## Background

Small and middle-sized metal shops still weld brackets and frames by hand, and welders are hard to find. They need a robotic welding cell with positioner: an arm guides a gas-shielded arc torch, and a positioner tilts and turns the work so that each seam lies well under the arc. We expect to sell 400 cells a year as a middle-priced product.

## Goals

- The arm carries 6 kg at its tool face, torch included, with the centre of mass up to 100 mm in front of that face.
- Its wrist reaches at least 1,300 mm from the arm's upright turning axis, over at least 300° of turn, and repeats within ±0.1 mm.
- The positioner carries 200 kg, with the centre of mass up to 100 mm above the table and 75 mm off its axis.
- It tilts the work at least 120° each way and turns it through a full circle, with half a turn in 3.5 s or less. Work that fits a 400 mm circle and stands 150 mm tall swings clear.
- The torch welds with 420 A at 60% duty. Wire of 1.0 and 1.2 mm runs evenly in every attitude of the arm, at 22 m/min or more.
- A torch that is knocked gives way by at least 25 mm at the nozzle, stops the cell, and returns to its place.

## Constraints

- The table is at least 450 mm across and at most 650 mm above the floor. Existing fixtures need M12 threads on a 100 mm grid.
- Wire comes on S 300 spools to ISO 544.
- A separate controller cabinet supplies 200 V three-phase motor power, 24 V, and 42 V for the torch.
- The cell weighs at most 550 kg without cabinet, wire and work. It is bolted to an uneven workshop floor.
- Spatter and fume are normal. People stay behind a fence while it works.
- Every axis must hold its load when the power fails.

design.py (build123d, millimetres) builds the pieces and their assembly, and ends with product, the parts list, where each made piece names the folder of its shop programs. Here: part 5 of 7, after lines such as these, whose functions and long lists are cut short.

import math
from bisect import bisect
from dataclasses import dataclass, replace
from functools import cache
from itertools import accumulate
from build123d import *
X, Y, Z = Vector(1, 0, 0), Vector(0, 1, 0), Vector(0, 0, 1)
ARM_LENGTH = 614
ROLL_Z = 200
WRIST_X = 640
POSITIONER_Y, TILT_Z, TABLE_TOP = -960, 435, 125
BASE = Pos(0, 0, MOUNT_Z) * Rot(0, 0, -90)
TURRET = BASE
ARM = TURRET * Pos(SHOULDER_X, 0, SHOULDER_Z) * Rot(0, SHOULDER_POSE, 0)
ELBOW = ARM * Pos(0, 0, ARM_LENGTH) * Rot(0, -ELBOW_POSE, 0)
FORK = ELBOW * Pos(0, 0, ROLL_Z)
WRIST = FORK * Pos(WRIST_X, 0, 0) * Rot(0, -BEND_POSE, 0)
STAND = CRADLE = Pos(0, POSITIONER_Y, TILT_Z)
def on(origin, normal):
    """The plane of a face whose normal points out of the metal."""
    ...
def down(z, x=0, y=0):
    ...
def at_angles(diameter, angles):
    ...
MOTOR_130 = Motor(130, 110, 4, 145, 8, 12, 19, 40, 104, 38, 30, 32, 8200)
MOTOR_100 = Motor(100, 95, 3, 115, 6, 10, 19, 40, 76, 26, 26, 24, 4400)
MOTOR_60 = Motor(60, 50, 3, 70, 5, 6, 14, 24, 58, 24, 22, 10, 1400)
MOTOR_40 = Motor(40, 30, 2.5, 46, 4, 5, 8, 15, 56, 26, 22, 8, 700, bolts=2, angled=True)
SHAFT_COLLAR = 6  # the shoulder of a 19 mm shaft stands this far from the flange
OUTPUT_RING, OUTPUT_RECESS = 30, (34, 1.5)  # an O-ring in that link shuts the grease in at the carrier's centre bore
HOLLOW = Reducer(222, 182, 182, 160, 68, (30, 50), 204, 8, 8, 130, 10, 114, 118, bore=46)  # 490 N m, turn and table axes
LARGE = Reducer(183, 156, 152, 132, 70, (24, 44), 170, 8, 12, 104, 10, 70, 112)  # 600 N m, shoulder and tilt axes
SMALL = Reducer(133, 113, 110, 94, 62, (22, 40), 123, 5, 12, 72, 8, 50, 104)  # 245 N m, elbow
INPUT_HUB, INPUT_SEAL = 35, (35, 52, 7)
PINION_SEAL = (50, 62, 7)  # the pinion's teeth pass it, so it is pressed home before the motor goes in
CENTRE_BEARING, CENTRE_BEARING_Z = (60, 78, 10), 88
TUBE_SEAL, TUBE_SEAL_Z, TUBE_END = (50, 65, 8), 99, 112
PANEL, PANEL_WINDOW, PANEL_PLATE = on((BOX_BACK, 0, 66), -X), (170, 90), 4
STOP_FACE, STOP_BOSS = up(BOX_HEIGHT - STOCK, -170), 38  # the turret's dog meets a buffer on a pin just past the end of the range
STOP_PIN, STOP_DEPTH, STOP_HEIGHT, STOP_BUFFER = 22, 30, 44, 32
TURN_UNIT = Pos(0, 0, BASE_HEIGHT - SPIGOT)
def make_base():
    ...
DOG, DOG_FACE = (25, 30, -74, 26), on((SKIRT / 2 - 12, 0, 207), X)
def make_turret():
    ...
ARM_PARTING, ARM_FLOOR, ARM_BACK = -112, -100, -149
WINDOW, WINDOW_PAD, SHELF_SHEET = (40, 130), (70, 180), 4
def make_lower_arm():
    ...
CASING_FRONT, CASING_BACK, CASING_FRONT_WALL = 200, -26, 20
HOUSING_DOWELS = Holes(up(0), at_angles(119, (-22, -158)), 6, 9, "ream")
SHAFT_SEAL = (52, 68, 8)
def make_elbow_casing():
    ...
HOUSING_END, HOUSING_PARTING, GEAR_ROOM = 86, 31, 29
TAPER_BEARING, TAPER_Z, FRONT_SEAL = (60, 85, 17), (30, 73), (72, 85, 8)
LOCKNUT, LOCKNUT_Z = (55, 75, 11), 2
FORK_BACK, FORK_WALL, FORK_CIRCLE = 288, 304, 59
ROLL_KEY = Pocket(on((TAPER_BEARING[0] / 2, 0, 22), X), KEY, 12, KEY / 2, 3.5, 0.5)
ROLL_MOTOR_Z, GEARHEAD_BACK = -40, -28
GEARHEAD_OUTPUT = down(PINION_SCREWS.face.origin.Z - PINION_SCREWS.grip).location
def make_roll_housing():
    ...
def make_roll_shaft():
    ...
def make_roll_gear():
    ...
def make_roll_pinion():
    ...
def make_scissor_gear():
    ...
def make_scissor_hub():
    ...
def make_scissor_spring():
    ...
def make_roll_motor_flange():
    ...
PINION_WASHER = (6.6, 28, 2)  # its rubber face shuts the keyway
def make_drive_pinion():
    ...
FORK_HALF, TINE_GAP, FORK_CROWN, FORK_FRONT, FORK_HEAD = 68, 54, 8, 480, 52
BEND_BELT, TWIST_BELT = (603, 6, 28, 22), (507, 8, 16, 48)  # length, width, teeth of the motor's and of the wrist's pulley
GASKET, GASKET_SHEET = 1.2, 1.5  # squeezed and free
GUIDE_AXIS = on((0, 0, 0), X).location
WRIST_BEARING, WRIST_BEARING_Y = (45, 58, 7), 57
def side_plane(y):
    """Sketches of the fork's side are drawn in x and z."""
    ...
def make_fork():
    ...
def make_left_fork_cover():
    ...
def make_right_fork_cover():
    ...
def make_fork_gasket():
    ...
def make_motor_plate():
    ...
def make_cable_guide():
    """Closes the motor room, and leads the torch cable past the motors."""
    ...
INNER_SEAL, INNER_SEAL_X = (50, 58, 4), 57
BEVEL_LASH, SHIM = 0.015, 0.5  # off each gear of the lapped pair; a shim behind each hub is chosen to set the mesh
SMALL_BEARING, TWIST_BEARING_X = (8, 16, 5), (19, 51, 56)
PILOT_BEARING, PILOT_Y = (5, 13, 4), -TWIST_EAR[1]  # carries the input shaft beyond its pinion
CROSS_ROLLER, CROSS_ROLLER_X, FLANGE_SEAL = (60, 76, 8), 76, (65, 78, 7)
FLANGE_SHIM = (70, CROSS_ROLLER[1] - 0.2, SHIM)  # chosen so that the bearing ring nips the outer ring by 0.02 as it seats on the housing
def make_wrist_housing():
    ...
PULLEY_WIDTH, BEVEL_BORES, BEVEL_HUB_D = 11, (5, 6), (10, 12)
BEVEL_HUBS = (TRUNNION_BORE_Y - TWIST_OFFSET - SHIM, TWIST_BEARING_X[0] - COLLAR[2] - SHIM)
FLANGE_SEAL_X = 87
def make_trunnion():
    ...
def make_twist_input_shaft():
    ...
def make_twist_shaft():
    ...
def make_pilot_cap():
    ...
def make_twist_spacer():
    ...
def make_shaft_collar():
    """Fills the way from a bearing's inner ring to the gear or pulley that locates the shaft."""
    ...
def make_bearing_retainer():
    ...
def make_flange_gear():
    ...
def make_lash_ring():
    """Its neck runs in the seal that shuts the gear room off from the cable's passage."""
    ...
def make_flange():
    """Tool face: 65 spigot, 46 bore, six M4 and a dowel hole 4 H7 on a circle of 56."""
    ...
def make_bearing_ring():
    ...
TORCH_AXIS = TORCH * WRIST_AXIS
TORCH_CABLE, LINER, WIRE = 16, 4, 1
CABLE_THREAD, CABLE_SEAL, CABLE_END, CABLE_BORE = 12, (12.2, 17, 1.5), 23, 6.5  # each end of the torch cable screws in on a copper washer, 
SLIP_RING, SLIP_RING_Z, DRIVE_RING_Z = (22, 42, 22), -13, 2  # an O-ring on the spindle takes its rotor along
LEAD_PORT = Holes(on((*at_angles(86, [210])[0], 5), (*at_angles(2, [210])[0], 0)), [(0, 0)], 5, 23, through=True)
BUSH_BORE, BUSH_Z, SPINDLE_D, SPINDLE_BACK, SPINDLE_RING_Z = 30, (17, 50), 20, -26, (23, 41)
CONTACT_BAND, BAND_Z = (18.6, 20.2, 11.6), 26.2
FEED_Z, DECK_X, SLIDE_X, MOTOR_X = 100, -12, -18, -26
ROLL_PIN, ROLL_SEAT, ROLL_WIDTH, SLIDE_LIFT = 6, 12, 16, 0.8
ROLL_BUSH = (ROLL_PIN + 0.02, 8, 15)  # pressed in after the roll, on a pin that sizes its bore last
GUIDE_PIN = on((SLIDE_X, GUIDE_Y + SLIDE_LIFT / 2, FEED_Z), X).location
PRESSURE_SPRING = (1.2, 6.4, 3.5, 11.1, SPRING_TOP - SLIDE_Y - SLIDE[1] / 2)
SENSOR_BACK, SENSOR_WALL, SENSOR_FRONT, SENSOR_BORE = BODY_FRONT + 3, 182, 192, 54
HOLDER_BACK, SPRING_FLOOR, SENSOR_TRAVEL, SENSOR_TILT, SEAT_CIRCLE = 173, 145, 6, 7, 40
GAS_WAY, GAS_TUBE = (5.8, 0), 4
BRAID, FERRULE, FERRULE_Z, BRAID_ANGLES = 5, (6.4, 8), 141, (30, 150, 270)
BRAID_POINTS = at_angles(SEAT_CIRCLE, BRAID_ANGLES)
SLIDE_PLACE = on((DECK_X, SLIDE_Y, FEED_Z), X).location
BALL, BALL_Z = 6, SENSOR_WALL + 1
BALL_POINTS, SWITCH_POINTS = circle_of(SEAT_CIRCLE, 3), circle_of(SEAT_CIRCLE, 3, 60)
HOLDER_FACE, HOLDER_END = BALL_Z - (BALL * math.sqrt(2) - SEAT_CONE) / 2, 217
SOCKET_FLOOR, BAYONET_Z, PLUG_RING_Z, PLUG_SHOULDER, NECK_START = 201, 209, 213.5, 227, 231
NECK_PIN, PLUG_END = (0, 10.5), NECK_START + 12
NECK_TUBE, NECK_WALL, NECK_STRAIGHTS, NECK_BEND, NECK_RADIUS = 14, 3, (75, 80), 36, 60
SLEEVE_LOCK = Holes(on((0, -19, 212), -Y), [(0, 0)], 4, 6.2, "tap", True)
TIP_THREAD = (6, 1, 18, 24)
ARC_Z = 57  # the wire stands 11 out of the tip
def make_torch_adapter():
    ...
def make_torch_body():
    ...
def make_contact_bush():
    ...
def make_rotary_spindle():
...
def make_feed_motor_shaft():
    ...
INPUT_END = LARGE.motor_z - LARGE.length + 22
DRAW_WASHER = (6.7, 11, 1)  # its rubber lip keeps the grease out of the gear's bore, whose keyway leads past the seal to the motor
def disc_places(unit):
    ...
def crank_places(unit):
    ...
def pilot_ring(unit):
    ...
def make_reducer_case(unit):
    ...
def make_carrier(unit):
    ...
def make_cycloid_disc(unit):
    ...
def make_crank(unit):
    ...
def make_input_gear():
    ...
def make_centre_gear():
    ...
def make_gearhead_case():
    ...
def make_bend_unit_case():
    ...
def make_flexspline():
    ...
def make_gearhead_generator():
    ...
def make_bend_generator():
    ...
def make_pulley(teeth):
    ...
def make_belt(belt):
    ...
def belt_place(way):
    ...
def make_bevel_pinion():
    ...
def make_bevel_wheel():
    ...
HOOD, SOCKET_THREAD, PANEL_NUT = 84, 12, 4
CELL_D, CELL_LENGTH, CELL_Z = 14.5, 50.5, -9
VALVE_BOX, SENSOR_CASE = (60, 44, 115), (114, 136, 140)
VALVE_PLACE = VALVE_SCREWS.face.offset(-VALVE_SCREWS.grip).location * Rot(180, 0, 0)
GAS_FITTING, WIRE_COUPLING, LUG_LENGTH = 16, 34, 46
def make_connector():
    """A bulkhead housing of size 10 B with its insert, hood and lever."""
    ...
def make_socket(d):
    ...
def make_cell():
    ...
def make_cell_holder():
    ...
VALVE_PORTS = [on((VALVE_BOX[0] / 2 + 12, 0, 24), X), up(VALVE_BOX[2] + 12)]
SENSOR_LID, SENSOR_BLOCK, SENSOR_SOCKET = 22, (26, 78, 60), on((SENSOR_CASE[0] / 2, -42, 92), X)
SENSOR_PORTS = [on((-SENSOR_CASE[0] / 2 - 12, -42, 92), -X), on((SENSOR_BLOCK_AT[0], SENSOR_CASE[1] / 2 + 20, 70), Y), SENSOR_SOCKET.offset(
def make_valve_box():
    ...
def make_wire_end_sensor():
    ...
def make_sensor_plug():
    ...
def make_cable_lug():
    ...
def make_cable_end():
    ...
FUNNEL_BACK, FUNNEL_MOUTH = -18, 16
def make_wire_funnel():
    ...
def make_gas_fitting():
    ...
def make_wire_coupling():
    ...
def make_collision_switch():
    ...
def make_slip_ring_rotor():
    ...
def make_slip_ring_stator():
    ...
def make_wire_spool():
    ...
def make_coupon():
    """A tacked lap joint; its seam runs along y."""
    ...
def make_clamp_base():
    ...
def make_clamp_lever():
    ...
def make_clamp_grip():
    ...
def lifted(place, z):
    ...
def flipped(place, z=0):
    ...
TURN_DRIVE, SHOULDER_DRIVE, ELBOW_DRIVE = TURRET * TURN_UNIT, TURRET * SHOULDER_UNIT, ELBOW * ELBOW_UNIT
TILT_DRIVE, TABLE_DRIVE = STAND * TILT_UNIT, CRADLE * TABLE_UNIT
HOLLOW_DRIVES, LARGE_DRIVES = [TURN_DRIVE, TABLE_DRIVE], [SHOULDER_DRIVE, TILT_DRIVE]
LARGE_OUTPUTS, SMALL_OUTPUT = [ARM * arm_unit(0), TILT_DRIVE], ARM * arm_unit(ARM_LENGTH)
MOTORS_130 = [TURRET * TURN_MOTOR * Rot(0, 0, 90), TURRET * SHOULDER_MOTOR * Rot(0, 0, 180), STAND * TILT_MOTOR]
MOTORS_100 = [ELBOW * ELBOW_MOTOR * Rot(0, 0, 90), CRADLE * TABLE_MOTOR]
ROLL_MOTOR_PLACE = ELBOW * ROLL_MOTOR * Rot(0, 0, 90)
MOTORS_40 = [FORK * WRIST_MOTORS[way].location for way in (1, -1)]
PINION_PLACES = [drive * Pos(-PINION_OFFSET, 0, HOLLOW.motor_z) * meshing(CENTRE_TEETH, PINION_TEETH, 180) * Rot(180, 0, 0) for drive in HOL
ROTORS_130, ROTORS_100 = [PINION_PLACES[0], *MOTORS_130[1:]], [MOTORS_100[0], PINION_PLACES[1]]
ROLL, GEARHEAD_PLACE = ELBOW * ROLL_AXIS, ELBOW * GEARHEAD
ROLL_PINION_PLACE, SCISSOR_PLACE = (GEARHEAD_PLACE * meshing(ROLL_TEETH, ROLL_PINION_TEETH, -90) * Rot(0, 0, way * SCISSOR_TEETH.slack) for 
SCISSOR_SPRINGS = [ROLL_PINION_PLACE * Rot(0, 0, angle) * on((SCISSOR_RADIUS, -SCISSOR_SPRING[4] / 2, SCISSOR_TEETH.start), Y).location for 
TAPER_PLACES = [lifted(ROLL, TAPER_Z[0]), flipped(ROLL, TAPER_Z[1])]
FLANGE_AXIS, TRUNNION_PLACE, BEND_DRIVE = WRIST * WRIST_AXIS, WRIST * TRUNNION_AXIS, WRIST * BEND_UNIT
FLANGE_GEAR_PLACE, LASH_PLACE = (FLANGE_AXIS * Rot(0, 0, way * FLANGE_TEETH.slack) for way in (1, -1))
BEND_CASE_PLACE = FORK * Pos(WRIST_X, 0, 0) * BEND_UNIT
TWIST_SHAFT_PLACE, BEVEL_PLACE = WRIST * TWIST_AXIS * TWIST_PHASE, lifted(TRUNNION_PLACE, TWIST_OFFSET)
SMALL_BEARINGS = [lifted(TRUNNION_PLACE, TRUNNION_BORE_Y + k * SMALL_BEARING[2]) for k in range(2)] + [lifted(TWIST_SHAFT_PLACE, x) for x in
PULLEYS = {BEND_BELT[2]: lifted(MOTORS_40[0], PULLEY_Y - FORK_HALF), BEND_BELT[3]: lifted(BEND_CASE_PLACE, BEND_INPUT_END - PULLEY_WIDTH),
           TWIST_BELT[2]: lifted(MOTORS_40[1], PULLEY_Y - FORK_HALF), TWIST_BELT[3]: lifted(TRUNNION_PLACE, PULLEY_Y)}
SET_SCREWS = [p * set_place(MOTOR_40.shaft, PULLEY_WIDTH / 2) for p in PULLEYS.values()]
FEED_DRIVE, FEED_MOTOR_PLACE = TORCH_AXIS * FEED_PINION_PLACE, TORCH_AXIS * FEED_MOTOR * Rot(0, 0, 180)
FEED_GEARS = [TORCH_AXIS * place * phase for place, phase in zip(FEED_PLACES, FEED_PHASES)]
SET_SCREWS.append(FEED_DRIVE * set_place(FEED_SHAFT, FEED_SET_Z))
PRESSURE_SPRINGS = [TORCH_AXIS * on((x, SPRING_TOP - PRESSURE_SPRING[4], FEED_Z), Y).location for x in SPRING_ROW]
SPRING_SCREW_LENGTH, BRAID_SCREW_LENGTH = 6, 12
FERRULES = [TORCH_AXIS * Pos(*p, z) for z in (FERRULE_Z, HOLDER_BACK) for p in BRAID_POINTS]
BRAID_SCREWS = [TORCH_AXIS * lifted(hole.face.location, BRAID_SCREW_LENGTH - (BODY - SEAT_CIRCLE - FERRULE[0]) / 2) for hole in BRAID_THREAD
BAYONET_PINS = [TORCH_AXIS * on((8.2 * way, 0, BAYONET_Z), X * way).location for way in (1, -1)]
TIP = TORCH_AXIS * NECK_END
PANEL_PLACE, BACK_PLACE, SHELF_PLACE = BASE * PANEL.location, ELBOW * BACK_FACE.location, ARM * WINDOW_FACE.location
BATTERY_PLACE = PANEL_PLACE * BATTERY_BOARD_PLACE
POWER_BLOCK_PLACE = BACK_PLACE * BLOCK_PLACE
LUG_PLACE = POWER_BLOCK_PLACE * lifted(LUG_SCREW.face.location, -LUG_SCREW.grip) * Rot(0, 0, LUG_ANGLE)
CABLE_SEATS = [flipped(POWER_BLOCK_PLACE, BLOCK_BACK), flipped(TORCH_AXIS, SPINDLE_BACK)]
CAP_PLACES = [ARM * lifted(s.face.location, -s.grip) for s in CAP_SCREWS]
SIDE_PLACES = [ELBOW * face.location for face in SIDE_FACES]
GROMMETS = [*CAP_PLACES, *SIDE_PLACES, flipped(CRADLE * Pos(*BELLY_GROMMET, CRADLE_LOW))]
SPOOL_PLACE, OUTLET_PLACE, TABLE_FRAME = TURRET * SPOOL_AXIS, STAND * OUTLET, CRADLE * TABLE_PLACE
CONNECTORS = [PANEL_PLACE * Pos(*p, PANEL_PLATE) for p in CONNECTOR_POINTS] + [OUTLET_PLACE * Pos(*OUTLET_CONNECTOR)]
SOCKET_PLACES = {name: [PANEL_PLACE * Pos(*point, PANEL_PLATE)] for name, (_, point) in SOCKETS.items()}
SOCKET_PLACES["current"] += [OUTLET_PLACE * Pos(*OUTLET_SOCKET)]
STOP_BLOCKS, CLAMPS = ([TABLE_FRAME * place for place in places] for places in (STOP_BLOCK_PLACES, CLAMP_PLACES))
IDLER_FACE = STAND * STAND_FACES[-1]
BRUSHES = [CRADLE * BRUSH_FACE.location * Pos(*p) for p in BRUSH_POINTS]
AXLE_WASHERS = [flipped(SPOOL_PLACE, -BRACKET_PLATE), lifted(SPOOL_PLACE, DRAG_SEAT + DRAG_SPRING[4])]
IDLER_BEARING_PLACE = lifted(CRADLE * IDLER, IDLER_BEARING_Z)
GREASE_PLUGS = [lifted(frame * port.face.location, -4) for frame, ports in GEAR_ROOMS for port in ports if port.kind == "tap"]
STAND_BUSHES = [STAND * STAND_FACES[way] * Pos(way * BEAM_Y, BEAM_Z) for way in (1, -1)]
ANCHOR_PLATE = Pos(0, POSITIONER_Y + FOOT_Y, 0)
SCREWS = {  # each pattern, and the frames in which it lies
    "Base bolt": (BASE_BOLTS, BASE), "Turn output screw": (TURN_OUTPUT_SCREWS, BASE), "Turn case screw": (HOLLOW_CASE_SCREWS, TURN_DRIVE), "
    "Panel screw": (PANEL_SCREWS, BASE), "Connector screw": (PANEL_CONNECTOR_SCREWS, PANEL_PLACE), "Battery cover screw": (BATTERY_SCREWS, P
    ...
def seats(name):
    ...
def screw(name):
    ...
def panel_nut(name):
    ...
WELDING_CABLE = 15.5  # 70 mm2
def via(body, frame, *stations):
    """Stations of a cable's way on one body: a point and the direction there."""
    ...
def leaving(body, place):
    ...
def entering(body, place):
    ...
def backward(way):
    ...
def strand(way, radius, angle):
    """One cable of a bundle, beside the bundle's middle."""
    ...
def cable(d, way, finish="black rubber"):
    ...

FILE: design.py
def harness():
    plug = lambda body, place, motor, k: entering(body, place * motor.plugs[k].location)
    inlet = lambda k: leaving("frame", flipped(CONNECTORS[k], -16))
    socket = lambda name, k=0: leaving("frame", flipped(SOCKET_PLACES[name][k], -SOCKET_THREAD - 6))
    port = lambda frame, face: frame * face.location
    cap_y, valve, sensor, board = ARM_BACK - 2, SHELF_PLACE * VALVE_PLACE, TURRET * SENSOR_BOX, BACK_PLACE * FEED_BOARD_PLACE

    # From the base's panel up the turn axis, in at the shoulder's hub, out at the elbow's, and into the casing
    riser = via("frame", BASE, ((-110, 0, 62), X), ((-60, 0, 62), X), ((0, 0, 135), Z), ((0, 0, TURN_UNIT.position.Z + TUBE_END + 8), Z))
    to_elbow = (riser + via("turret", TURRET, ((-2, -50, 338), -Y), ((20, -150, 338), (0.4, -1, 0)), ((100, -215, 400), (1, 0, 0.8)))
                + via("arm", ARM, ((0, cap_y - 12, 0), Y), ((0, cap_y + 6, 0), Y), ((4, -117, 40), Z), ((14, -116, 200), Z), ((14, -116, 440), Z), ((4, -117, ARM_LENGTH - 40), Z),
                      ((0, cap_y + 6, ARM_LENGTH), -Y), ((0, cap_y - 10, ARM_LENGTH), -Y))
                + via("elbow", ELBOW, ((22, -196, 50), (0.5, 0, 1)), ((78, -150, 148), (0.5, 1, 0.6))) + via("elbow", SIDE_PLACES[0], ((0, 0, 10), -Z), ((0, 0, -8), -Z)))
    left_cover = via("elbow", SIDE_PLACES[1], ((0, 0, -8), Z), ((0, 0, 10), Z))
    across = to_elbow + via("elbow", ELBOW, ((96, 0, 176), Y)) + left_cover
    to_box = (via("elbow", ELBOW, ((60, 112, 140), (-1, 0, -0.5))) + via("elbow", BACK_PLACE * Pos(*BOX_CABLE_HOLE), ((0, 0, -20), Z), ((0, 0, 10), Z), ((0, -9, 44), -Y)))
    to_roll = via("elbow", ELBOW, ((125, -24, 190), (1, 0.7, 0.8)))
    slot = lambda k: (7.5, 360 * k / 9)
    cables = []
    for k in (0, 1):
        d = 7 - 2 * k
        cables += [
            cable(d, inlet(k) + strand(riser, 16, 30 * k) + via("turret", TURRET, ((-6, -8 - 8 * k, 330), (-0.2, -0.4, 1)), ((-50, -128 + 8 * k, 350 + 75 * k), (-1, -0.6, 0.3))) + plug("turret", MOTORS_130[0], MOTOR_130, k)),
            cable(d, inlet(k) + strand(riser, 16, 180 + 30 * k) + via("turret", TURRET, ((-8, 30 + 12 * k, 350), (0, 0.7, 1)), ((0, 108 + 66 * k, 425), (0.3, 0.5, 1))) + plug("turret", MOTORS_130[1], MOTOR_130, k)),
            cable(d - 1, inlet(k) + strand(across, *slot(k)) + via("elbow", ELBOW, ((52, 112 + 22 * k, 150), (-1, 0, -0.6))) + plug("elbow", MOTORS_100[0], MOTOR_100, k)),
            cable(4, inlet(k) + strand(to_elbow, *slot(2 + k)) + via("elbow", ELBOW, ((105 - 30 * k, -24, 184), Y)) + plug("elbow", ROLL_MOTOR_PLACE, MOTOR_60, k)),
        ]
        for j, place in enumerate(MOTORS_40):
            x, y, z = (FORK.inverse() * place * MOTOR_40.plugs[k].location).position
            beside = math.copysign(2 + 4 * k, y)
            cables.append(cable(3.5, inlet(k) + strand(to_elbow, *slot(4 + 2 * j + k)) + strand(to_roll, 4, 180 * j + 90 * k) + via("elbow", ELBOW, ((CASING_FRONT - 24, beside, ROLL_Z + 17), X))
                                + via("fork", FORK, ((FORK_WALL + 2, beside, 17), X), ((332, beside, 28), (1, y / 60, 0.3)), ((358, y, 25), X), ((x - 12, y, 25), X), ((x, y, 37), Z), ((x, y, z), Z))))

    # The torch cable and its lead follow the roll axis
    along = via("elbow", ELBOW, ((120, 0, ROLL_Z), X)) + via("fork", FORK, ((FORK_WALL, 0, 0), X), ((FORK_FRONT, 0, 0), X), ((WRIST_X - 62, 0, 34), X))  # its bow is the slack for the bend axis
    block_end, spindle_end = (lifted(seat, CABLE_SEAL[2] + CABLE_END) for seat in CABLE_SEATS)
    on_board = lambda x, y: via("elbow", board, ((x, y, 3), -Z))
    to_slip_ring = (via("elbow", ELBOW, ((112, 26, 186), (1, -1, 0.8)), ((170, 12, ROLL_Z - 4), X)) + via("fork", FORK, ((FORK_WALL, 12, -4), X), ((FORK_FRONT, 12, 0), X), ((WRIST_X - 62, 13, 34), X))
                    + via("wrist", WRIST, ((50, 13, 0), X)) + via("swivel", TORCH_AXIS, ((13.2, 0, SLIP_RING_Z), Z)))
    cables += [
        cable(3, via("frame", BATTERY_PLACE, ((-11, -12, 8), Z)) + backward(inlet(1))),  # the battery's lead joins the encoders' cables behind their connector
        cable(4, inlet(1) + backward(inlet(0))),  # and the brakes' cores join the motors' behind theirs
        cable(4, socket("signal") + strand(across, *slot(8)) + strand(to_box, 3, 0) + on_board(-15, 33)),
        cable(3.5, socket("signal") + strand(across, 2.1, 0) + strand(to_box, 3, 90) + on_board(-15, -34)),
        cable(TORCH_CABLE, leaving("elbow", block_end) + along + entering("swivel", spindle_end)),
        *[cable(3.5, backward(strand(left_cover, 2.1, 120 + 120 * k) + strand(to_box, 3, 180 + 90 * k) + on_board(*point)) + strand(to_slip_ring, 1.8, 180 * k)) for k, point in enumerate(((9, 33), (1, -34)))],
        cable(4.5, leaving("torch", TORCH_AXIS * lifted(LEAD_PORT.face.location, -22)) + leaving("torch", TORCH_AXIS * LEAD_PORT.face.location) + via("torch", TORCH_AXIS, ((-98, -30, 44), (-0.6, 0, 1)))
              + entering("torch", port(FEED_MOTOR_PLACE, FEED_PLUG))),
        cable(2, via("torch", TORCH_AXIS, ((*SWITCH_POINTS[1], SENSOR_FRONT + 1.2), -X), ((-34, 0, SENSOR_FRONT + 1.2), -X), ((-106, -16, 132), (-0.5, 0, -1))) + entering("torch", port(FEED_MOTOR_PLACE, FEED_PLUG))),
        *[cable(1.2, via("torch", TORCH_AXIS, *[((*at_angles(d, [180 + way * a])[0], SENSOR_FRONT + z), (*at_angles(2, [180 + way * (a + 90)])[0], rise)) for d, a, z, rise in
                                                ((SEAT_CIRCLE, 0, 0, 0.5), (46, 40, 1.2, 0), (46, 80, 1.2, 0), (SEAT_CIRCLE, 120, 0, -0.5))])) for way in (1, -1)],
    ]

    # Inside the torch: the gas passes rolls and sensor in a tube, the current passes the sensor in three braids, and the wire runs in liners up to the rolls and on to the tip
    axial = lambda body, point, *heights: via(body, TORCH_AXIS, *[((*point, z), Z) for z in heights])
    cables += [
        cable(GAS_TUBE, axial("torch", GAS_WAY, BUSH_Z[1] + 2, FEED_Z - 36) + axial("torch", (14, 0), FEED_Z) + axial("torch", GAS_WAY, FEED_Z + 36) + axial("neck", GAS_WAY, HOLDER_BACK), "white plastic"),
        *[cable(BRAID, axial("torch", point, FERRULE_Z, SENSOR_BACK) + axial("torch", bow, (SENSOR_BACK + HOLDER_BACK) / 2) + axial("neck", point, HOLDER_BACK, HOLDER_BACK + FERRULE[1]), "copper")
          for point, bow in zip(BRAID_POINTS, at_angles(SEAT_CIRCLE, [angle + 6 for angle in BRAID_ANGLES]))],
        cable(LINER, axial("swivel", (0, 0), SPINDLE_BACK - CABLE_END) + axial("torch", (0, 0), FEED_Z - 27), "white plastic"),
        cable(WIRE, axial("torch", (0, 0), FEED_Z - 27, FEED_Z + 27), "copper"),
        cable(LINER, axial("torch", (0, 0), FEED_Z + 27) + axial("neck", (0, 0), NECK_START + NECK_STRAIGHTS[0]) + via("neck", TIP, ((0, 0, -NECK_STRAIGHTS[1]), Z), ((0, 0, TIP_THREAD[2]), Z)), "steel"),
        cable(WIRE, via("neck", TIP, ((0, 0, TIP_THREAD[2]), Z), ((0, 0, ARC_Z), Z)), "copper"),
    ]

    # Current, gas and wire run outside the arm
    to_shelf = (riser + via("turret", TURRET, ((-14, -62, 364), (-0.1, -1, 0.3)), ((0, -190, 384), (0.6, -1, 0.1)), ((120, -250, 470), (0.8, 0.1, 1))) + via("arm", ARM, ((14, -190, 170), (0.1, 0.2, 1)))
                + via("arm", SHELF_PLACE * SHELF_GROMMET.location, ((0, 0, -14), Z), ((0, 0, 14), Z)))
    loop = via("arm", ARM, ((10, -205, 480), (-0.1, -0.6, 1))) + via("elbow", ELBOW, ((0, -280, -10), (-0.1, -0.1, 1)), ((-12, -200, 150), (-0.1, 1, 0.6)))
    cables += [
        cable(WELDING_CABLE, socket("current") + strand(to_shelf, 4, 0) + via("arm", ARM, ((18, -175, 400), Z)) + loop + entering("elbow", LUG_PLACE * on((0, LUG_LENGTH, 8.5), Y).location)),
        cable(6, socket("gas") + strand(to_shelf, 8, 150) + via("arm", ARM, ((66, -182, 345), X), ((98, -205, 322), -Z)) + entering("arm", port(valve, VALVE_PORTS[0]))),
        cable(3, socket("signal") + strand(to_shelf, 8, 220) + via("arm", valve, ((-22, VALVE_BOX[1] / 2, 70), -Y))),
        cable(6, leaving("arm", port(valve, VALVE_PORTS[1])) + strand(loop, 11, 90) + via("elbow", ELBOW, ((-26, -100, 150), (-0.3, 1, -0.3)), ((-42, -24, 136), Y))
              + entering("elbow", lifted(port(POWER_BLOCK_PLACE, GAS_PORT.face), GAS_FITTING))),
        cable(3, socket("signal") + strand(riser, 16, 100) + via("turret", TURRET, ((-22, 50, 322), (-0.3, 1, 0)), ((-60, 200, 230), (-0.2, 1, -0.7)), ((-130, 350, 160), (-0.3, 1, 0)), ((-156, 412, 184), Z)) + entering("turret", port(sensor, SENSOR_PORTS[2]))),
        cable(WIRE, via("turret", TURRET, ((SPOOL_X - 26, FUNNEL.origin.Y, SPOOL_Z - SPOOL / 2 + 14), (1, 0, -0.2))) + entering("turret", port(TURRET, FUNNEL)), "copper"),
        cable(6, leaving("turret", flipped(port(TURRET, FUNNEL), FUNNEL_BACK)) + entering("turret", port(sensor, SENSOR_PORTS[0])), "#3f7fc4 plastic"),
        cable(6, leaving("turret", port(sensor, SENSOR_PORTS[1])) + via("turret", TURRET, ((-470, 310, 850), (-0.5, 0, 1)), ((-450, 250, 1205), (0.7, -0.4, 0.7)), ((-235, 150, 1305), (1, -0.5, 0.1)))
              + entering("elbow", lifted(port(POWER_BLOCK_PLACE, COUPLING_PORT.face), WIRE_COUPLING)), "#3f7fc4 plastic"),
    ]

    # Positioner: through the beam to the tilt motor; in a loop, which takes the twist, and through the idler's trunnion to the cradle
    outer = STAND_IN + STAND_PLATE
    to_tilt = via("frame", STAND, ((-outer - 50, 170, -270), (0, 0.6, -1)), ((-outer - 6, BEAM_Y, BEAM_Z), X), ((outer + 10, BEAM_Y, BEAM_Z), X), ((outer + 75, 130, -270), (0.1, -1, 1)))
    to_cradle = (via("frame", STAND, ((-outer - 66, 105, -90), (-0.1, -0.4, 1)), ((-outer - 62, 36, -8), (0.5, -1, 0.4)), ((-outer - 8, 0, 0), X), ((-STAND_IN, 0, 0), X))
                 + via("cradle", CRADLE, ((-CRADLE_BOSS - 10, 0, 0), X), ((-CRADLE_ROOM, 0, 0), X)))
    power, encoder, *leads = [strand(to_cradle, 10, 60 * k) for k in range(6)]
    cables += [
        *[cable(7 - 2 * k, inlet(2) + strand(to_tilt, 5, 180 * k) + plug("frame", MOTORS_130[2], MOTOR_130, k)) for k in (0, 1)],
        cable(6, inlet(2) + power + via("cradle", CRADLE, ((-110, 0, -50), (1, 0, -0.6))) + plug("cradle", MOTORS_100[1], MOTOR_100, 0)),
        cable(5, inlet(2) + encoder + via("cradle", CRADLE, ((-100, 0, -60), (1, 0, -0.5))) + via("cradle", GROMMETS[4], ((0, 0, -8), Z), ((0, 0, 10), Z)) + plug("cradle", MOTORS_100[1], MOTOR_100, 1)),
        *[cable(BRUSH_LEAD, socket("current", 1) + via("frame", STAND, ((-outer - 56, 112, -175), (-0.2, 0.2, 1))) + lead + via("cradle", brush, ((0, 0, -20), Z), ((0, 0, BRUSH_SEAT + BRUSH_SPRING[4]), Z)))
          for lead, brush in zip(leads, BRUSHES)],
    ]

    # The controller's cables lie on the floor
    floor = via("frame", Location(), ((40, 470, 165), (1, 0.6, -0.2)), ((265, 510, 100), (1, -0.2, -0.5)), ((395, 335, 24), (0.4, -1, 0)), ((455, -20, 24), -Y), ((410, -480, 24), (-0.2, -1, 0)))
    return cables + [cable(20 - 4 * k, leaving("frame", lifted(CONNECTORS[k], HOOD)) + strand(floor, 10, 180 * k)) for k in (0, 1)]


if __name__ == "__main__":
    assembly = Compound(children=[
        Location() * make_pedestal_foot(),  # Pedestal foot-1
        Pos(0, 0, PEDESTAL_PLATE) * make_pedestal_column(),  # Pedestal column-1
        lifted(BASE, -PEDESTAL_FACED) * make_pedestal_top(),  # Pedestal top-1
        BASE * make_base(),  # Base-1
        BASE * STOP_FACE.location * make_stop_pin(),  # Stop pin-1
        BASE * STOP_FACE.location * make_washer(STOP_PIN - 0.5, STOP_BUFFER, STOP_HEIGHT - 2),  # Stop buffer-1
        *[p * make_levelling_screw() for p in seats("Levelling screw")],  # Levelling screw
        *[lifted(p, -SCREWS[name][0].grip) * make_nut(LEVEL_SCREWS.d, 24, 14.8) for name in ("Levelling screw", "Foot screw") for p in seats(name)],  # Levelling nut
        PANEL_PLACE * make_connector_plate(),  # Connector plate-1
        lifted(PANEL_PLACE, PANEL_PLATE) * make_battery_cover(),  # Battery cover-1
        BATTERY_PLACE * make_battery_board(),  # Battery board-1
        *[PANEL_PLACE * down(PANEL_PLATE, *p).location * make_washer(3, STANDOFF, BATTERY_STANDOFF) for p in BATTERY_POSTS],  # Battery standoff
        flipped(BATTERY_PLACE) * make_cell_holder(),  # Cell holder-1
        BATTERY_PLACE * on((0, -CELL_LENGTH / 2, CELL_Z), Y).location * make_cell(),  # Battery-1
        *[p * make_connector() for p in CONNECTORS],  # Connector
        *[p * make_socket(SOCKETS["signal"][0]) for p in SOCKET_PLACES["signal"]],  # Signal socket
        *[flipped(p, -PANEL_PLATE) * panel_nut("signal") for p in SOCKET_PLACES["signal"]],  # Signal socket nut
        *[p * make_socket(SOCKETS["current"][0]) for p in SOCKET_PLACES["current"]],  # Current socket
        *[flipped(p, -PANEL_PLATE) * panel_nut("current") for p in SOCKET_PLACES["current"]],  # Current socket nut
        *[p * make_socket(SOCKETS["gas"][0]) for p in SOCKET_PLACES["gas"]],  # Gas socket
        *[flipped(p, -PANEL_PLATE) * panel_nut("gas") for p in SOCKET_PLACES["gas"]],  # Gas socket nut

        *[p * make_stator(MOTOR_130) for p in MOTORS_130],  # Stator 130
        *[p * make_brake(MOTOR_130) for p in MOTORS_130],  # Brake 130
        *[p * make_encoder(MOTOR_130) for p in MOTORS_130],  # Encoder 130
        *[p * make_rotor(MOTOR_130) for p in ROTORS_130],  # Rotor 130
        *[p * make_stator(MOTOR_100) for p in MOTORS_100],  # Stator 100
        *[p * make_brake(MOTOR_100) for p in MOTORS_100],  # Brake 100
        *[p * make_encoder(MOTOR_100) for p in MOTORS_100],  # Encoder 100
        *[p * make_rotor(MOTOR_100) for p in ROTORS_100],  # Rotor 100
        ROLL_MOTOR_PLACE * make_stator(MOTOR_60),  # Stator 60-1
        ROLL_MOTOR_PLACE * make_brake(MOTOR_60),  # Brake 60-1
        ROLL_MOTOR_PLACE * make_encoder(MOTOR_60),  # Encoder 60-1
        ROLL_MOTOR_PLACE * make_rotor(MOTOR_60),  # Rotor 60-1
        *[p * make_stator(MOTOR_40) for p in MOTORS_40],  # Stator 40
        *[p * make_brake(MOTOR_40) for p in MOTORS_40],  # Brake 40
        *[p * make_encoder(MOTOR_40) for p in MOTORS_40],  # Encoder 40
        *[p * make_rotor(MOTOR_40) for p in MOTORS_40],  # Rotor 40

        *[p * make_reducer_case(HOLLOW) for p in HOLLOW_DRIVES],  # Hollow case
        *[p * make_carrier(HOLLOW) for p in HOLLOW_DRIVES],  # Hollow carrier
        *[p * q * make_cycloid_disc(HOLLOW) for p in HOLLOW_DRIVES for q in disc_places(HOLLOW)],  # Hollow disc
        *[p * q * make_crank(HOLLOW) for p in HOLLOW_DRIVES for q in crank_places(HOLLOW)],  # Hollow crank
        *[p * pilot_ring(HOLLOW) * make_o_ring(HOLLOW.pilot - 3) for p in HOLLOW_DRIVES],  # Hollow O-ring
        *[p * make_reducer_case(LARGE) for p in LARGE_DRIVES],  # Large case
        *[p * make_carrier(LARGE) for p in LARGE_OUTPUTS],  # Large carrier
        *[p * q * make_cycloid_disc(LARGE) for p in LARGE_OUTPUTS for q in disc_places(LARGE)],  # Large disc
        *[p * q * make_crank(LARGE) for p in LARGE_OUTPUTS for q in crank_places(LARGE)],  # Large crank
        *[p * make_o_ring(LARGE.pilot - 3) for p in [drive * pilot_ring(LARGE) for drive in LARGE_DRIVES] + [lifted(TILT_DRIVE, ADAPTER_RING_Z)]],  # Large O-ring
        *[p * make_reducer_case(SMALL) for p in [ELBOW_DRIVE]],  # Small case
        *[p * make_carrier(SMALL) for p in [SMALL_OUTPUT]],  # Small carrier
        *[p * q * make_cycloid_disc(SMALL) for p in [SMALL_OUTPUT] for q in disc_places(SMALL)],  # Small disc
        *[p * q * make_crank(SMALL) for p in [SMALL_OUTPUT] for q in crank_places(SMALL)],  # Small crank
        *[p * pilot_ring(SMALL) * make_o_ring(SMALL.pilot - 3) for p in [ELBOW_DRIVE]],  # Small O-ring
        *[lifted(p, -OUTPUT_RECESS[1] / 2) * make_o_ring(OUTPUT_RING) for p in LARGE_OUTPUTS + [SMALL_OUTPUT]],  # Output O-ring
        *[p * make_centre_gear() for p in HOLLOW_DRIVES],  # Centre gear
        *[lifted(p, CENTRE_BEARING_Z) * make_inner_ring(CENTRE_BEARING) for p in HOLLOW_DRIVES],  # Centre inner ring

        *[lifted(p, CENTRE_BEARING_Z) * make_outer_ring(CENTRE_BEARING) for p in HOLLOW_DRIVES],  # Centre outer ring
        *[flipped(p, TUBE_SEAL_Z + TUBE_SEAL[2]) * make_seal(TUBE_SEAL) for p in HOLLOW_DRIVES],  # Tube seal
        *[p * make_drive_pinion() for p in PINION_PLACES],  # Drive pinion
        *[lifted(p, MOTOR_130.shaft_length) * make_washer(*PINION_WASHER) for p in PINION_PLACES],  # Pinion washer
        *[p * make_input_gear() for p in MOTORS_130[1:]],  # Large input gear
        MOTORS_100[0] * make_input_gear(),  # Small input gear-1
        *[lifted(p, INPUT_END) * make_washer(*DRAW_WASHER) for p in MOTORS_130[1:] + MOTORS_100[:1]],  # Draw washer
        *[lifted(p, SHAFT_COLLAR + 1) * make_seal(INPUT_SEAL) for p in MOTORS_130[1:] + MOTORS_100[:1]],  # Input seal
        *[lifted(p, SHAFT_COLLAR + 1) * make_seal(PINION_SEAL) for p in PINION_PLACES],  # Pinion seal

        TURRET * make_turret(),  # Turret-1
        TURRET * DOG_FACE.location * make_stop_dog(),  # Stop dog-1
        TURRET * make_spool_bracket(),  # Spool bracket-1
        TURRET * make_outrigger(),  # Outrigger-1
        TURRET * FUNNEL.location * make_wire_funnel(),  # Wire funnel-1
        TURRET * SENSOR_BOX * make_wire_end_sensor(),  # Wire end sensor-1
        TURRET * SENSOR_BOX * SENSOR_SOCKET.location * make_sensor_plug(),  # Sensor plug-1
        SPOOL_PLACE * make_spool_axle(),  # Spool axle-1
        SPOOL_PLACE * make_spool_hub(),  # Spool hub-1
        lifted(SPOOL_PLACE, HUB_END) * make_spool_cap(),  # Spool cap-1
        lifted(SPOOL_PLACE, HUB_END - SPOOL_WIDTH) * make_wire_spool(),  # Wire spool-1
        lifted(SPOOL_PLACE, DRAG_SEAT) * make_drag_spring(),  # Drag spring-1
        *[p * make_washer(13, 24, 2.5) for p in AXLE_WASHERS],  # Axle washer
        *[lifted(p, 2.5) * make_nut(12, 18, 10.8, 3.6) for p in AXLE_WASHERS],  # Axle nut
        ARM * make_lower_arm(),  # Lower arm-1
        CAP_PLACES[0] * make_shoulder_cap(),  # Shoulder cap-1
        CAP_PLACES[1] * make_elbow_cap(),  # Elbow cap-1
        SHELF_PLACE * make_arm_shelf(),  # Arm shelf-1
        ARM * make_shelf_stay(),  # Shelf stay-1
        SHELF_PLACE * VALVE_PLACE * make_valve_box(),  # Valve box-1
        *[p * make_grommet(2) for p in GROMMETS],  # Grommet
        SHELF_PLACE * SHELF_GROMMET.location * make_grommet(SHELF_SHEET),  # Shelf grommet-1

        ELBOW * make_elbow_casing(),  # Elbow casing-1
        *[p * make_side_cover() for p in SIDE_PLACES],  # Side cover
        BACK_PLACE * make_back_cover(),  # Back cover-1
        BACK_PLACE * BOX_PLACE * make_feed_box(),  # Feed box-1
        BACK_PLACE * FEED_BOARD_PLACE * make_feed_board(),  # Feed board-1
        BACK_PLACE * Pos(*BOX_CABLE_HOLE) * make_grommet(3, BOX_GROMMET),  # Box grommet-1
        *[BACK_PLACE * Pos(*p) * make_washer(3, STANDOFF, FEED_STANDOFF) for p in FEED_POSTS],  # Feed standoff
        POWER_BLOCK_PLACE * make_block_insulator(),  # Block insulator-1
        POWER_BLOCK_PLACE * make_power_block(),  # Power block-1
        POWER_BLOCK_PLACE * make_block_cover(),  # Block cover-1
        *[p * make_washer(*CABLE_SEAL) for p in CABLE_SEATS],  # Cable seal
        *[lifted(p, CABLE_SEAL[2]) * make_cable_end() for p in CABLE_SEATS],  # Cable end
        flipped(POWER_BLOCK_PLACE, BLOCK_INSULATOR[0][1]) * make_nut(BLOCK_THREAD[0], 28, PANEL_NUT),  # Block nut-1
        LUG_PLACE * make_cable_lug(),  # Cable lug-1
        POWER_BLOCK_PLACE * GAS_PORT.face.location * make_gas_fitting(),  # Gas fitting-1
        POWER_BLOCK_PLACE * COUPLING_PORT.face.location * make_wire_coupling(),  # Wire coupling-1
        GEARHEAD_PLACE * GEARHEAD_OUTPUT * make_gearhead_case(),  # Gearhead case-1
        ROLL_PINION_PLACE * GEARHEAD_OUTPUT * make_flexspline(),  # Gearhead flexspline-1
        ROLL_MOTOR_PLACE * Pos(0, 0, -ROLL_MOTOR_Z) * GEARHEAD_OUTPUT * make_gearhead_generator(),  # Gearhead generator-1
        GEARHEAD_PLACE * make_roll_motor_flange(),  # Roll motor flange-1
        ROLL_PINION_PLACE * make_roll_pinion(),  # Roll pinion-1
        SCISSOR_PLACE * make_scissor_gear(),  # Scissor gear-1
        ROLL_PINION_PLACE * make_scissor_hub(),  # Scissor hub-1
        *[p * make_scissor_spring() for p in SCISSOR_SPRINGS],  # Scissor spring
        ROLL * make_roll_housing(),  # Roll housing-1
        ROLL * make_roll_shaft(),  # Roll shaft-1
        ROLL * make_roll_gear(),  # Roll gear-1
        *[ROLL * lifted(p, -HOUSING_DOWELS.depth) * make_dowel(HOUSING_DOWELS.d, 16) for p in HOUSING_DOWELS.places],  # Housing dowel
        ROLL * lifted(ROLL_KEY.face.location, -ROLL_KEY.depth) * make_key(),  # Roll key-1
        lifted(ROLL, LOCKNUT_Z) * make_locknut(),  # Locknut-1
        *[p * make_taper_cone() for p in TAPER_PLACES],  # Taper cone
        *[p * make_taper_cup() for p in TAPER_PLACES],  # Taper cup
        lifted(ROLL, -SHAFT_SEAL[2]) * make_seal(SHAFT_SEAL),  # Roll back seal-1
        flipped(ROLL, HOUSING_END - 1) * make_seal(FRONT_SEAL),  # Roll front seal-1

        FORK * make_fork(),  # Fork-1
        FORK * make_left_fork_cover(),  # Left fork cover-1
        FORK * make_right_fork_cover(),  # Right fork cover-1
        FORK * GUIDE_AXIS * make_cable_guide(),  # Cable guide-1
        *[FORK * side_plane(p * (FORK_HALF + GASKET / 2) + GASKET_SHEET / 2).location * make_fork_gasket() for p in (1, -1)],  # Fork gasket
        *[p * make_motor_plate() for p in MOTORS_40],  # Motor plate
        PULLEYS[BEND_BELT[2]] * make_pulley(BEND_BELT[2]),  # Bend motor pulley-1
        PULLEYS[BEND_BELT[3]] * make_pulley(BEND_BELT[3]),  # Bend pulley-1
        PULLEYS[TWIST_BELT[2]] * make_pulley(TWIST_BELT[2]),  # Twist motor pulley-1
        PULLEYS[TWIST_BELT[3]] * make_pulley(TWIST_BELT[3]),  # Twist pulley-1
        FORK * belt_place(1) * make_belt(BEND_BELT),  # Bend belt-1
        FORK * belt_place(-1) * make_belt(TWIST_BELT),  # Twist belt-1
        *[p * make_set_screw(3, 3) for p in SET_SCREWS],  # Set screw
        BEND_CASE_PLACE * make_bend_unit_case(),  # Bend unit case-1
        BEND_DRIVE * make_flexspline(),  # Bend flexspline-1
        BEND_CASE_PLACE * make_bend_generator(),  # Bend generator-1
        WRIST * make_wrist_housing(),  # Wrist housing-1
        TRUNNION_PLACE * make_trunnion(),  # Trunnion-1
        TRUNNION_PLACE * make_pilot_cap(),  # Pilot cap-1
        lifted(TRUNNION_PLACE, PILOT_Y) * make_inner_ring(PILOT_BEARING),  # Pilot inner ring-1
        lifted(TRUNNION_PLACE, PILOT_Y) * make_outer_ring(PILOT_BEARING),  # Pilot outer ring-1
        lifted(TRUNNION_PLACE, WRIST_BEARING_Y) * make_inner_ring(WRIST_BEARING),  # Wrist inner ring-1
        *[p * make_inner_ring(SMALL_BEARING) for p in SMALL_BEARINGS],  # Twist inner ring
        lifted(FLANGE_AXIS, CROSS_ROLLER_X) * make_inner_ring(CROSS_ROLLER),  # Flange inner ring-1
        lifted(TRUNNION_PLACE, WRIST_BEARING_Y) * make_outer_ring(WRIST_BEARING),  # Wrist outer ring-1
        *[p * make_outer_ring(SMALL_BEARING) for p in SMALL_BEARINGS],  # Twist outer ring
        lifted(FLANGE_AXIS, CROSS_ROLLER_X) * make_outer_ring(CROSS_ROLLER),  # Flange outer ring-1
        TRUNNION_PLACE * make_twist_input_shaft(),  # Twist input shaft-1
        BEVEL_PLACE * make_bevel_pinion(),  # Bevel pinion-1
        TWIST_SHAFT_PLACE * make_bevel_wheel(),  # Bevel wheel-1
        lifted(BEVEL_PLACE, BEVEL_HUBS[0]) * make_washer(BEVEL_BORES[0] + 0.1, BEVEL_HUB_D[0], SHIM),  # Pinion shim-1
        lifted(TWIST_SHAFT_PLACE, BEVEL_HUBS[1]) * make_washer(BEVEL_BORES[1] + 0.1, BEVEL_HUB_D[1], SHIM),  # Wheel shim-1
        TWIST_SHAFT_PLACE * make_twist_shaft(),  # Twist shaft-1
        TWIST_SHAFT_PLACE * make_twist_spacer(),  # Twist spacer-1
        *[p * make_shaft_collar() for p in (lifted(TRUNNION_PLACE, FORK_HALF), lifted(TWIST_SHAFT_PLACE, BEVEL_HUBS[1] + SHIM))],  # Shaft collar
        lifted(TRUNNION_PLACE, FORK_HALF) * make_bearing_retainer(),  # Bearing retainer-1
        FLANGE_GEAR_PLACE * make_flange_gear(),  # Flange gear-1
        LASH_PLACE * make_lash_ring(),  # Lash ring-1
        lifted(FLANGE_AXIS, INNER_SEAL_X) * make_seal(INNER_SEAL),  # Inner seal-1
        FLANGE_AXIS * make_flange(),  # Flange-1
        lifted(FLANGE_AXIS, CROSS_ROLLER_X + CROSS_ROLLER[2]) * make_washer(*FLANGE_SHIM),  # Flange shim-1
        FLANGE_AXIS * make_bearing_ring(),  # Bearing ring-1
        flipped(FLANGE_AXIS, FLANGE_SEAL_X + FLANGE_SEAL[2]) * make_seal(FLANGE_SEAL),  # Flange seal-1

        TORCH_AXIS * make_torch_adapter(),  # Torch adapter-1
        TORCH_AXIS * make_torch_body(),  # Torch body-1
        TORCH_AXIS * make_contact_bush(),  # Contact bush-1
        TORCH_AXIS * make_rotary_spindle(),  # Rotary spindle-1
        TORCH_AXIS * make_torch_lid(),  # Torch lid-1
        TORCH_AXIS * make_torch_shell(),  # Torch shell-1
        TORCH_AXIS * make_sensor_housing(),  # Sensor housing-1
        TORCH_AXIS * make_neck_holder(),  # Neck holder-1
        TORCH_AXIS * make_neck_plug(),  # Neck plug-1
        TORCH_AXIS * make_bayonet_sleeve(),  # Bayonet sleeve-1
        TORCH_AXIS * make_sleeve_jacket(),  # Sleeve jacket-1
        TORCH_AXIS * make_neck(),  # Neck-1
        *[lifted(TORCH_AXIS, p) * make_o_ring(16) for p in SPINDLE_RING_Z],  # Spindle O-ring
        FEED_MOTOR_PLACE * make_feed_motor(),  # Feed motor-1
        lifted(FEED_DRIVE, MOTOR_X - DECK_X) * make_feed_motor_shaft(),  # Feed motor shaft-1
        FEED_DRIVE * make_feed_pinion(),  # Feed pinion-1
        *[p * make_feed_gear() for p in FEED_GEARS],  # Feed gear
        *[p * make_feed_roll() for p in FEED_GEARS],  # Feed roll
        *[lifted(p, 0.4) * make_washer(*ROLL_BUSH) for p in FEED_GEARS],  # Roll bush
        *[p * make_shoulder_screw(ROLL_WIDTH) for p in FEED_GEARS],  # Roll pin
        TORCH_AXIS * SLIDE_PLACE * make_pressure_slide(),  # Pressure slide-1
        TORCH_AXIS * GUIDE_PIN * make_shoulder_screw(DECK_X - SLIDE_X),  # Slide pin-1
        *[p * make_pressure_spring() for p in PRESSURE_SPRINGS],  # Pressure spring
        *[lifted(p, PRESSURE_SPRING[4] + SPRING_SCREW_LENGTH) * make_set_screw(8, SPRING_SCREW_LENGTH) for p in PRESSURE_SPRINGS],  # Pressure screw
        lifted(TORCH_AXIS, SPRING_FLOOR) * make_sensor_spring(),  # Sensor spring-1
        *[p * make_washer(BRAID, *FERRULE) for p in FERRULES],  # Braid ferrule
        *[p * make_set_screw(5, BRAID_SCREW_LENGTH) for p in BRAID_SCREWS],  # Braid screw
        *[TORCH_AXIS * Pos(*p, BALL_Z) * make_ball() for p in BALL_POINTS],  # Seat ball
        *[TORCH_AXIS * Pos(*p) * make_collision_switch() for p in SWITCH_POINTS],  # Collision switch
        *[p * make_dowel(4, 8) for p in BAYONET_PINS],  # Bayonet pin
        TORCH_AXIS * Pos(*NECK_PIN, HOLDER_END - 4) * make_dowel(2.5, 8),  # Neck pin-1
        TORCH_AXIS * make_neck_sleeve(),  # Neck sleeve-1
        lifted(TORCH_AXIS, PLUG_RING_Z) * make_o_ring(12),  # Plug O-ring-1
        TORCH_AXIS * SLEEVE_LOCK.face.location * make_set_screw(4, 6),  # Sleeve screw-1
        lifted(TORCH_AXIS, DRIVE_RING_Z) * make_o_ring(18),  # Drive O-ring-1
        lifted(TORCH_AXIS, BAND_Z) * make_washer(*CONTACT_BAND),  # Contact band-1
        lifted(TORCH_AXIS, SLIP_RING_Z) * make_slip_ring_rotor(),  # Slip ring rotor-1
        lifted(TORCH_AXIS, SLIP_RING_Z) * make_slip_ring_stator(),  # Slip ring stator-1
        TIP * make_tip_holder(),  # Tip holder-1
        TIP * make_contact_tip(),  # Contact tip-1
        TIP * make_nozzle_insulator(),  # Nozzle insulator-1
        TIP * make_gas_nozzle(),  # Gas nozzle-1

        ANCHOR_PLATE * make_positioner_foot(),  # Positioner foot-1
        *[p * make_levelling_screw() for p in seats("Foot screw")],  # Foot screw
        STAND * STAND_FACES[1] * make_drive_stand(),  # Drive stand-1
        IDLER_FACE * make_idler_stand(),  # Idler stand-1
        STAND * on((-STAND_IN, BEAM_Y, BEAM_Z), X).location * make_beam(),  # Beam-1
        TILT_DRIVE * make_tilt_spacer(),  # Tilt spacer-1
        TILT_DRIVE * make_tilt_adapter(),  # Tilt adapter-1
        TILT_DRIVE * make_drive_hub(),  # Drive hub-1
        TILT_DRIVE * make_drive_plate(),  # Drive plate-1
        CRADLE * make_cradle(),  # Cradle-1
        CRADLE * IDLER * make_idler_trunnion(),  # Idler trunnion-1
        IDLER_FACE * make_idler_housing(),  # Idler housing-1
        lifted(IDLER_FACE, STAND_PLATE) * make_idler_cap(),  # Idler cap-1
        lifted(IDLER_FACE, STAND_PLATE) * make_grommet(IDLER_CAP_SHEET, STAND_WAY),  # Idler grommet-1
        *[flipped(p) * make_washer(*IDLER_WASHER) for p in seats("Idler housing screw")],  # Idler washer
        IDLER_BEARING_PLACE * make_idler_inner_ring(),  # Idler inner ring-1
        IDLER_BEARING_PLACE * make_idler_outer_ring(),  # Idler outer ring-1
        OUTLET_PLACE * make_outlet_bracket(),  # Outlet bracket-1
        lifted(CRADLE, CRADLE_LOW - BELLY_SHEET) * make_belly_plate(),  # Belly plate-1
        TABLE_FRAME * make_table(),  # Table-1
        TABLE_DRIVE * make_table_insulator(),  # Table insulator-1
        *[flipped(p, -TABLE_WASHER[2]) * make_screw_bush() for p in seats("Table screw")],  # Screw bush
        *[flipped(p) * make_washer(*TABLE_WASHER) for p in seats("Table screw")],  # Table washer
        *[p * make_table_plug() for p in seats("Table screw")],  # Table plug
        flipped(TABLE_FRAME) * make_earth_ring(),  # Earth ring-1
        *[p * make_brush_holder() for p in BRUSHES],  # Brush holder
        *[p * make_earth_brush() for p in BRUSHES],  # Earth brush
        *[lifted(p, BRUSH_SEAT) * make_brush_spring() for p in BRUSHES],  # Brush spring
        *[p * make_stop_block() for p in STOP_BLOCKS],  # Stop block
        *[p * make_clamp_base() for p in CLAMPS],  # Clamp base
        *[p * make_clamp_lever() for p in CLAMPS],  # Clamp lever
        *[p * make_clamp_grip() for p in CLAMPS],  # Clamp grip
        lifted(CRADLE, TABLE_TOP) * make_coupon(),  # Coupon-1
        *[p * make_grommet(STAND_PLATE, STAND_WAY) for p in STAND_BUSHES],  # Stand bush
        *[p * make_set_screw(8, 8) for p in GREASE_PLUGS],  # Grease plug

        *[p * screw("Base bolt") for p in seats("Base bolt")],  # Base bolt
        *[p * screw("Turn output screw") for p in seats("Turn output screw")],  # Turn output screw
        *[p * screw("Turn case screw") for p in seats("Turn case screw")],  # Turn case screw
        *[p * screw("Dog screw") for p in seats("Dog screw")],  # Dog screw
        *[p * screw("Panel screw") for p in seats("Panel screw")],  # Panel screw
        *[p * screw("Connector screw") for p in seats("Connector screw")],  # Connector screw
        *[p * screw("Battery cover screw") for p in seats("Battery cover screw")],  # Battery cover screw
        *[p * screw("Battery board screw") for p in seats("Battery board screw")],  # Battery board screw
        *[p * screw("Turn motor screw") for p in seats("Turn motor screw")],  # Turn motor screw
        *[p * screw("Turn pinion screw") for p in seats("Turn pinion screw")],  # Turn pinion screw
        *[p * screw("Shoulder case screw") for p in seats("Shoulder case screw")],  # Shoulder case screw
        *[p * screw("Shoulder motor screw") for p in seats("Shoulder motor screw")],  # Shoulder motor screw
        *[p * screw("Shoulder draw screw") for p in seats("Shoulder draw screw")],  # Shoulder draw screw
        *[p * screw("Shoulder output screw") for p in seats("Shoulder output screw")],  # Shoulder output screw
        *[p * screw("Elbow output screw") for p in seats("Elbow output screw")],  # Elbow output screw
        *[p * screw("Shoulder cap screw") for p in seats("Shoulder cap screw")],  # Shoulder cap screw
        *[p * screw("Elbow cap screw") for p in seats("Elbow cap screw")],  # Elbow cap screw
        *[p * screw("Shelf screw") for p in seats("Shelf screw")],  # Shelf screw
        *[p * screw("Valve screw") for p in seats("Valve screw")],  # Valve screw
        *[p * screw("Stay screw") for p in seats("Stay screw")],  # Stay screw
        *[p * screw("Elbow case screw") for p in seats("Elbow case screw")],  # Elbow case screw
        *[p * screw("Elbow motor screw") for p in seats("Elbow motor screw")],  # Elbow motor screw
        *[p * screw("Elbow draw screw") for p in seats("Elbow draw screw")],  # Elbow draw screw
        *[p * screw("Gearhead screw") for p in seats("Gearhead screw")],  # Gearhead screw
        *[p * screw("Motor flange screw") for p in seats("Motor flange screw")],  # Motor flange screw
        *[p * screw("Roll motor screw") for p in seats("Roll motor screw")],  # Roll motor screw
        *[p * screw("Roll pinion screw") for p in seats("Roll pinion screw")],  # Roll pinion screw
        *[p * screw("Roll housing screw") for p in seats("Roll housing screw")],  # Roll housing screw
        *[p * screw("Fork screw") for p in seats("Fork screw")],  # Fork screw
        *[p * screw("Right cover screw") for p in seats("Right cover screw")],  # Right cover screw
        *[p * screw("Left cover screw") for p in seats("Left cover screw")],  # Left cover screw
        *[p * screw("Back cover screw") for p in seats("Back cover screw")],  # Back cover screw
        *[p * screw("Block screw") for p in seats("Block screw")],  # Block screw
        *[p * screw("Block cover screw") for p in seats("Block cover screw")],  # Block cover screw
        *[p * screw("Lug screw") for p in seats("Lug screw")],  # Lug screw
        *[p * screw("Feed box screw") for p in seats("Feed box screw")],  # Feed box screw
        *[p * screw("Feed board screw") for p in seats("Feed board screw")],  # Feed board screw
        *[p * screw("Guide screw") for p in seats("Guide screw")],  # Guide screw
        *[p * screw("Bend plate screw") for p in seats("Bend plate screw")],  # Bend plate screw
        *[p * screw("Twist plate screw") for p in seats("Twist plate screw")],  # Twist plate screw
        *[p * screw("Bend motor screw") for p in seats("Bend motor screw")],  # Bend motor screw
        *[p * screw("Twist motor screw") for p in seats("Twist motor screw")],  # Twist motor screw
        *[p * screw("Left fork screw") for p in seats("Left fork screw")],  # Left fork screw
        *[p * screw("Right fork screw") for p in seats("Right fork screw")],  # Right fork screw
        *[p * screw("Bend case screw") for p in seats("Bend case screw")],  # Bend case screw
        *[p * screw("Bend output screw") for p in seats("Bend output screw")],  # Bend output screw
        *[p * screw("Trunnion screw") for p in seats("Trunnion screw")],  # Trunnion screw
        *[p * screw("Ring screw") for p in seats("Ring screw")],  # Ring screw
        *[p * screw("Flange gear screw") for p in seats("Flange gear screw")],  # Flange gear screw
        *[p * screw("Adapter screw") for p in seats("Adapter screw")],  # Adapter screw
        *[p * screw("Torch body screw") for p in seats("Torch body screw")],  # Torch body screw
        *[p * screw("Feed motor screw") for p in seats("Feed motor screw")],  # Feed motor screw
        *[p * screw("Sensor housing screw") for p in seats("Sensor housing screw")],  # Sensor housing screw
        *[p * screw("Torch lid screw") for p in seats("Torch lid screw")],  # Torch lid screw
        *[p * screw("Torch shell screw") for p in seats("Torch shell screw")],  # Torch shell screw
        *[p * screw("Spool bracket screw") for p in seats("Spool bracket screw")],  # Spool bracket screw
        *[p * screw("Outrigger screw") for p in seats("Outrigger screw")],  # Outrigger screw
        *[p * screw("Wire sensor screw") for p in seats("Wire sensor screw")],  # Wire sensor screw
        *[p * screw("Spool cap screw") for p in seats("Spool cap screw")],  # Spool cap screw
        *[p * screw("Tilt case screw") for p in seats("Tilt case screw")],  # Tilt case screw
        *[p * screw("Tilt adapter screw") for p in seats("Tilt adapter screw")],  # Tilt adapter screw
        *[p * screw("Tilt motor screw") for p in seats("Tilt motor screw")],  # Tilt motor screw
        *[p * screw("Tilt draw screw") for p in seats("Tilt draw screw")],  # Tilt draw screw
        *[p * screw("Hub screw") for p in seats("Hub screw")],  # Hub screw
        *[p * screw("Cradle screw") for p in seats("Cradle screw")],  # Cradle screw
        *[p * screw("Idler screw") for p in seats("Idler screw")],  # Idler screw
        *[p * screw("Idler housing screw") for p in seats("Idler housing screw")],  # Idler housing screw
        *[p * screw("Idler cap screw") for p in seats("Idler cap screw")],  # Idler cap screw
        *[p * screw("Outlet screw") for p in seats("Outlet screw")],  # Outlet screw
        *[p * screw("Outlet connector screw") for p in seats("Outlet connector screw")],  # Outlet connector screw
        *[p * screw("Belly screw") for p in seats("Belly screw")],  # Belly screw
        *[p * screw("Table case screw") for p in seats("Table case screw")],  # Table case screw
        *[p * screw("Table motor screw") for p in seats("Table motor screw")],  # Table motor screw
        *[p * screw("Table pinion screw") for p in seats("Table pinion screw")],  # Table pinion screw
        *[p * screw("Table screw") for p in seats("Table screw")],  # Table screw
        *[p * screw("Earth ring screw") for p in seats("Earth ring screw")],  # Earth ring screw
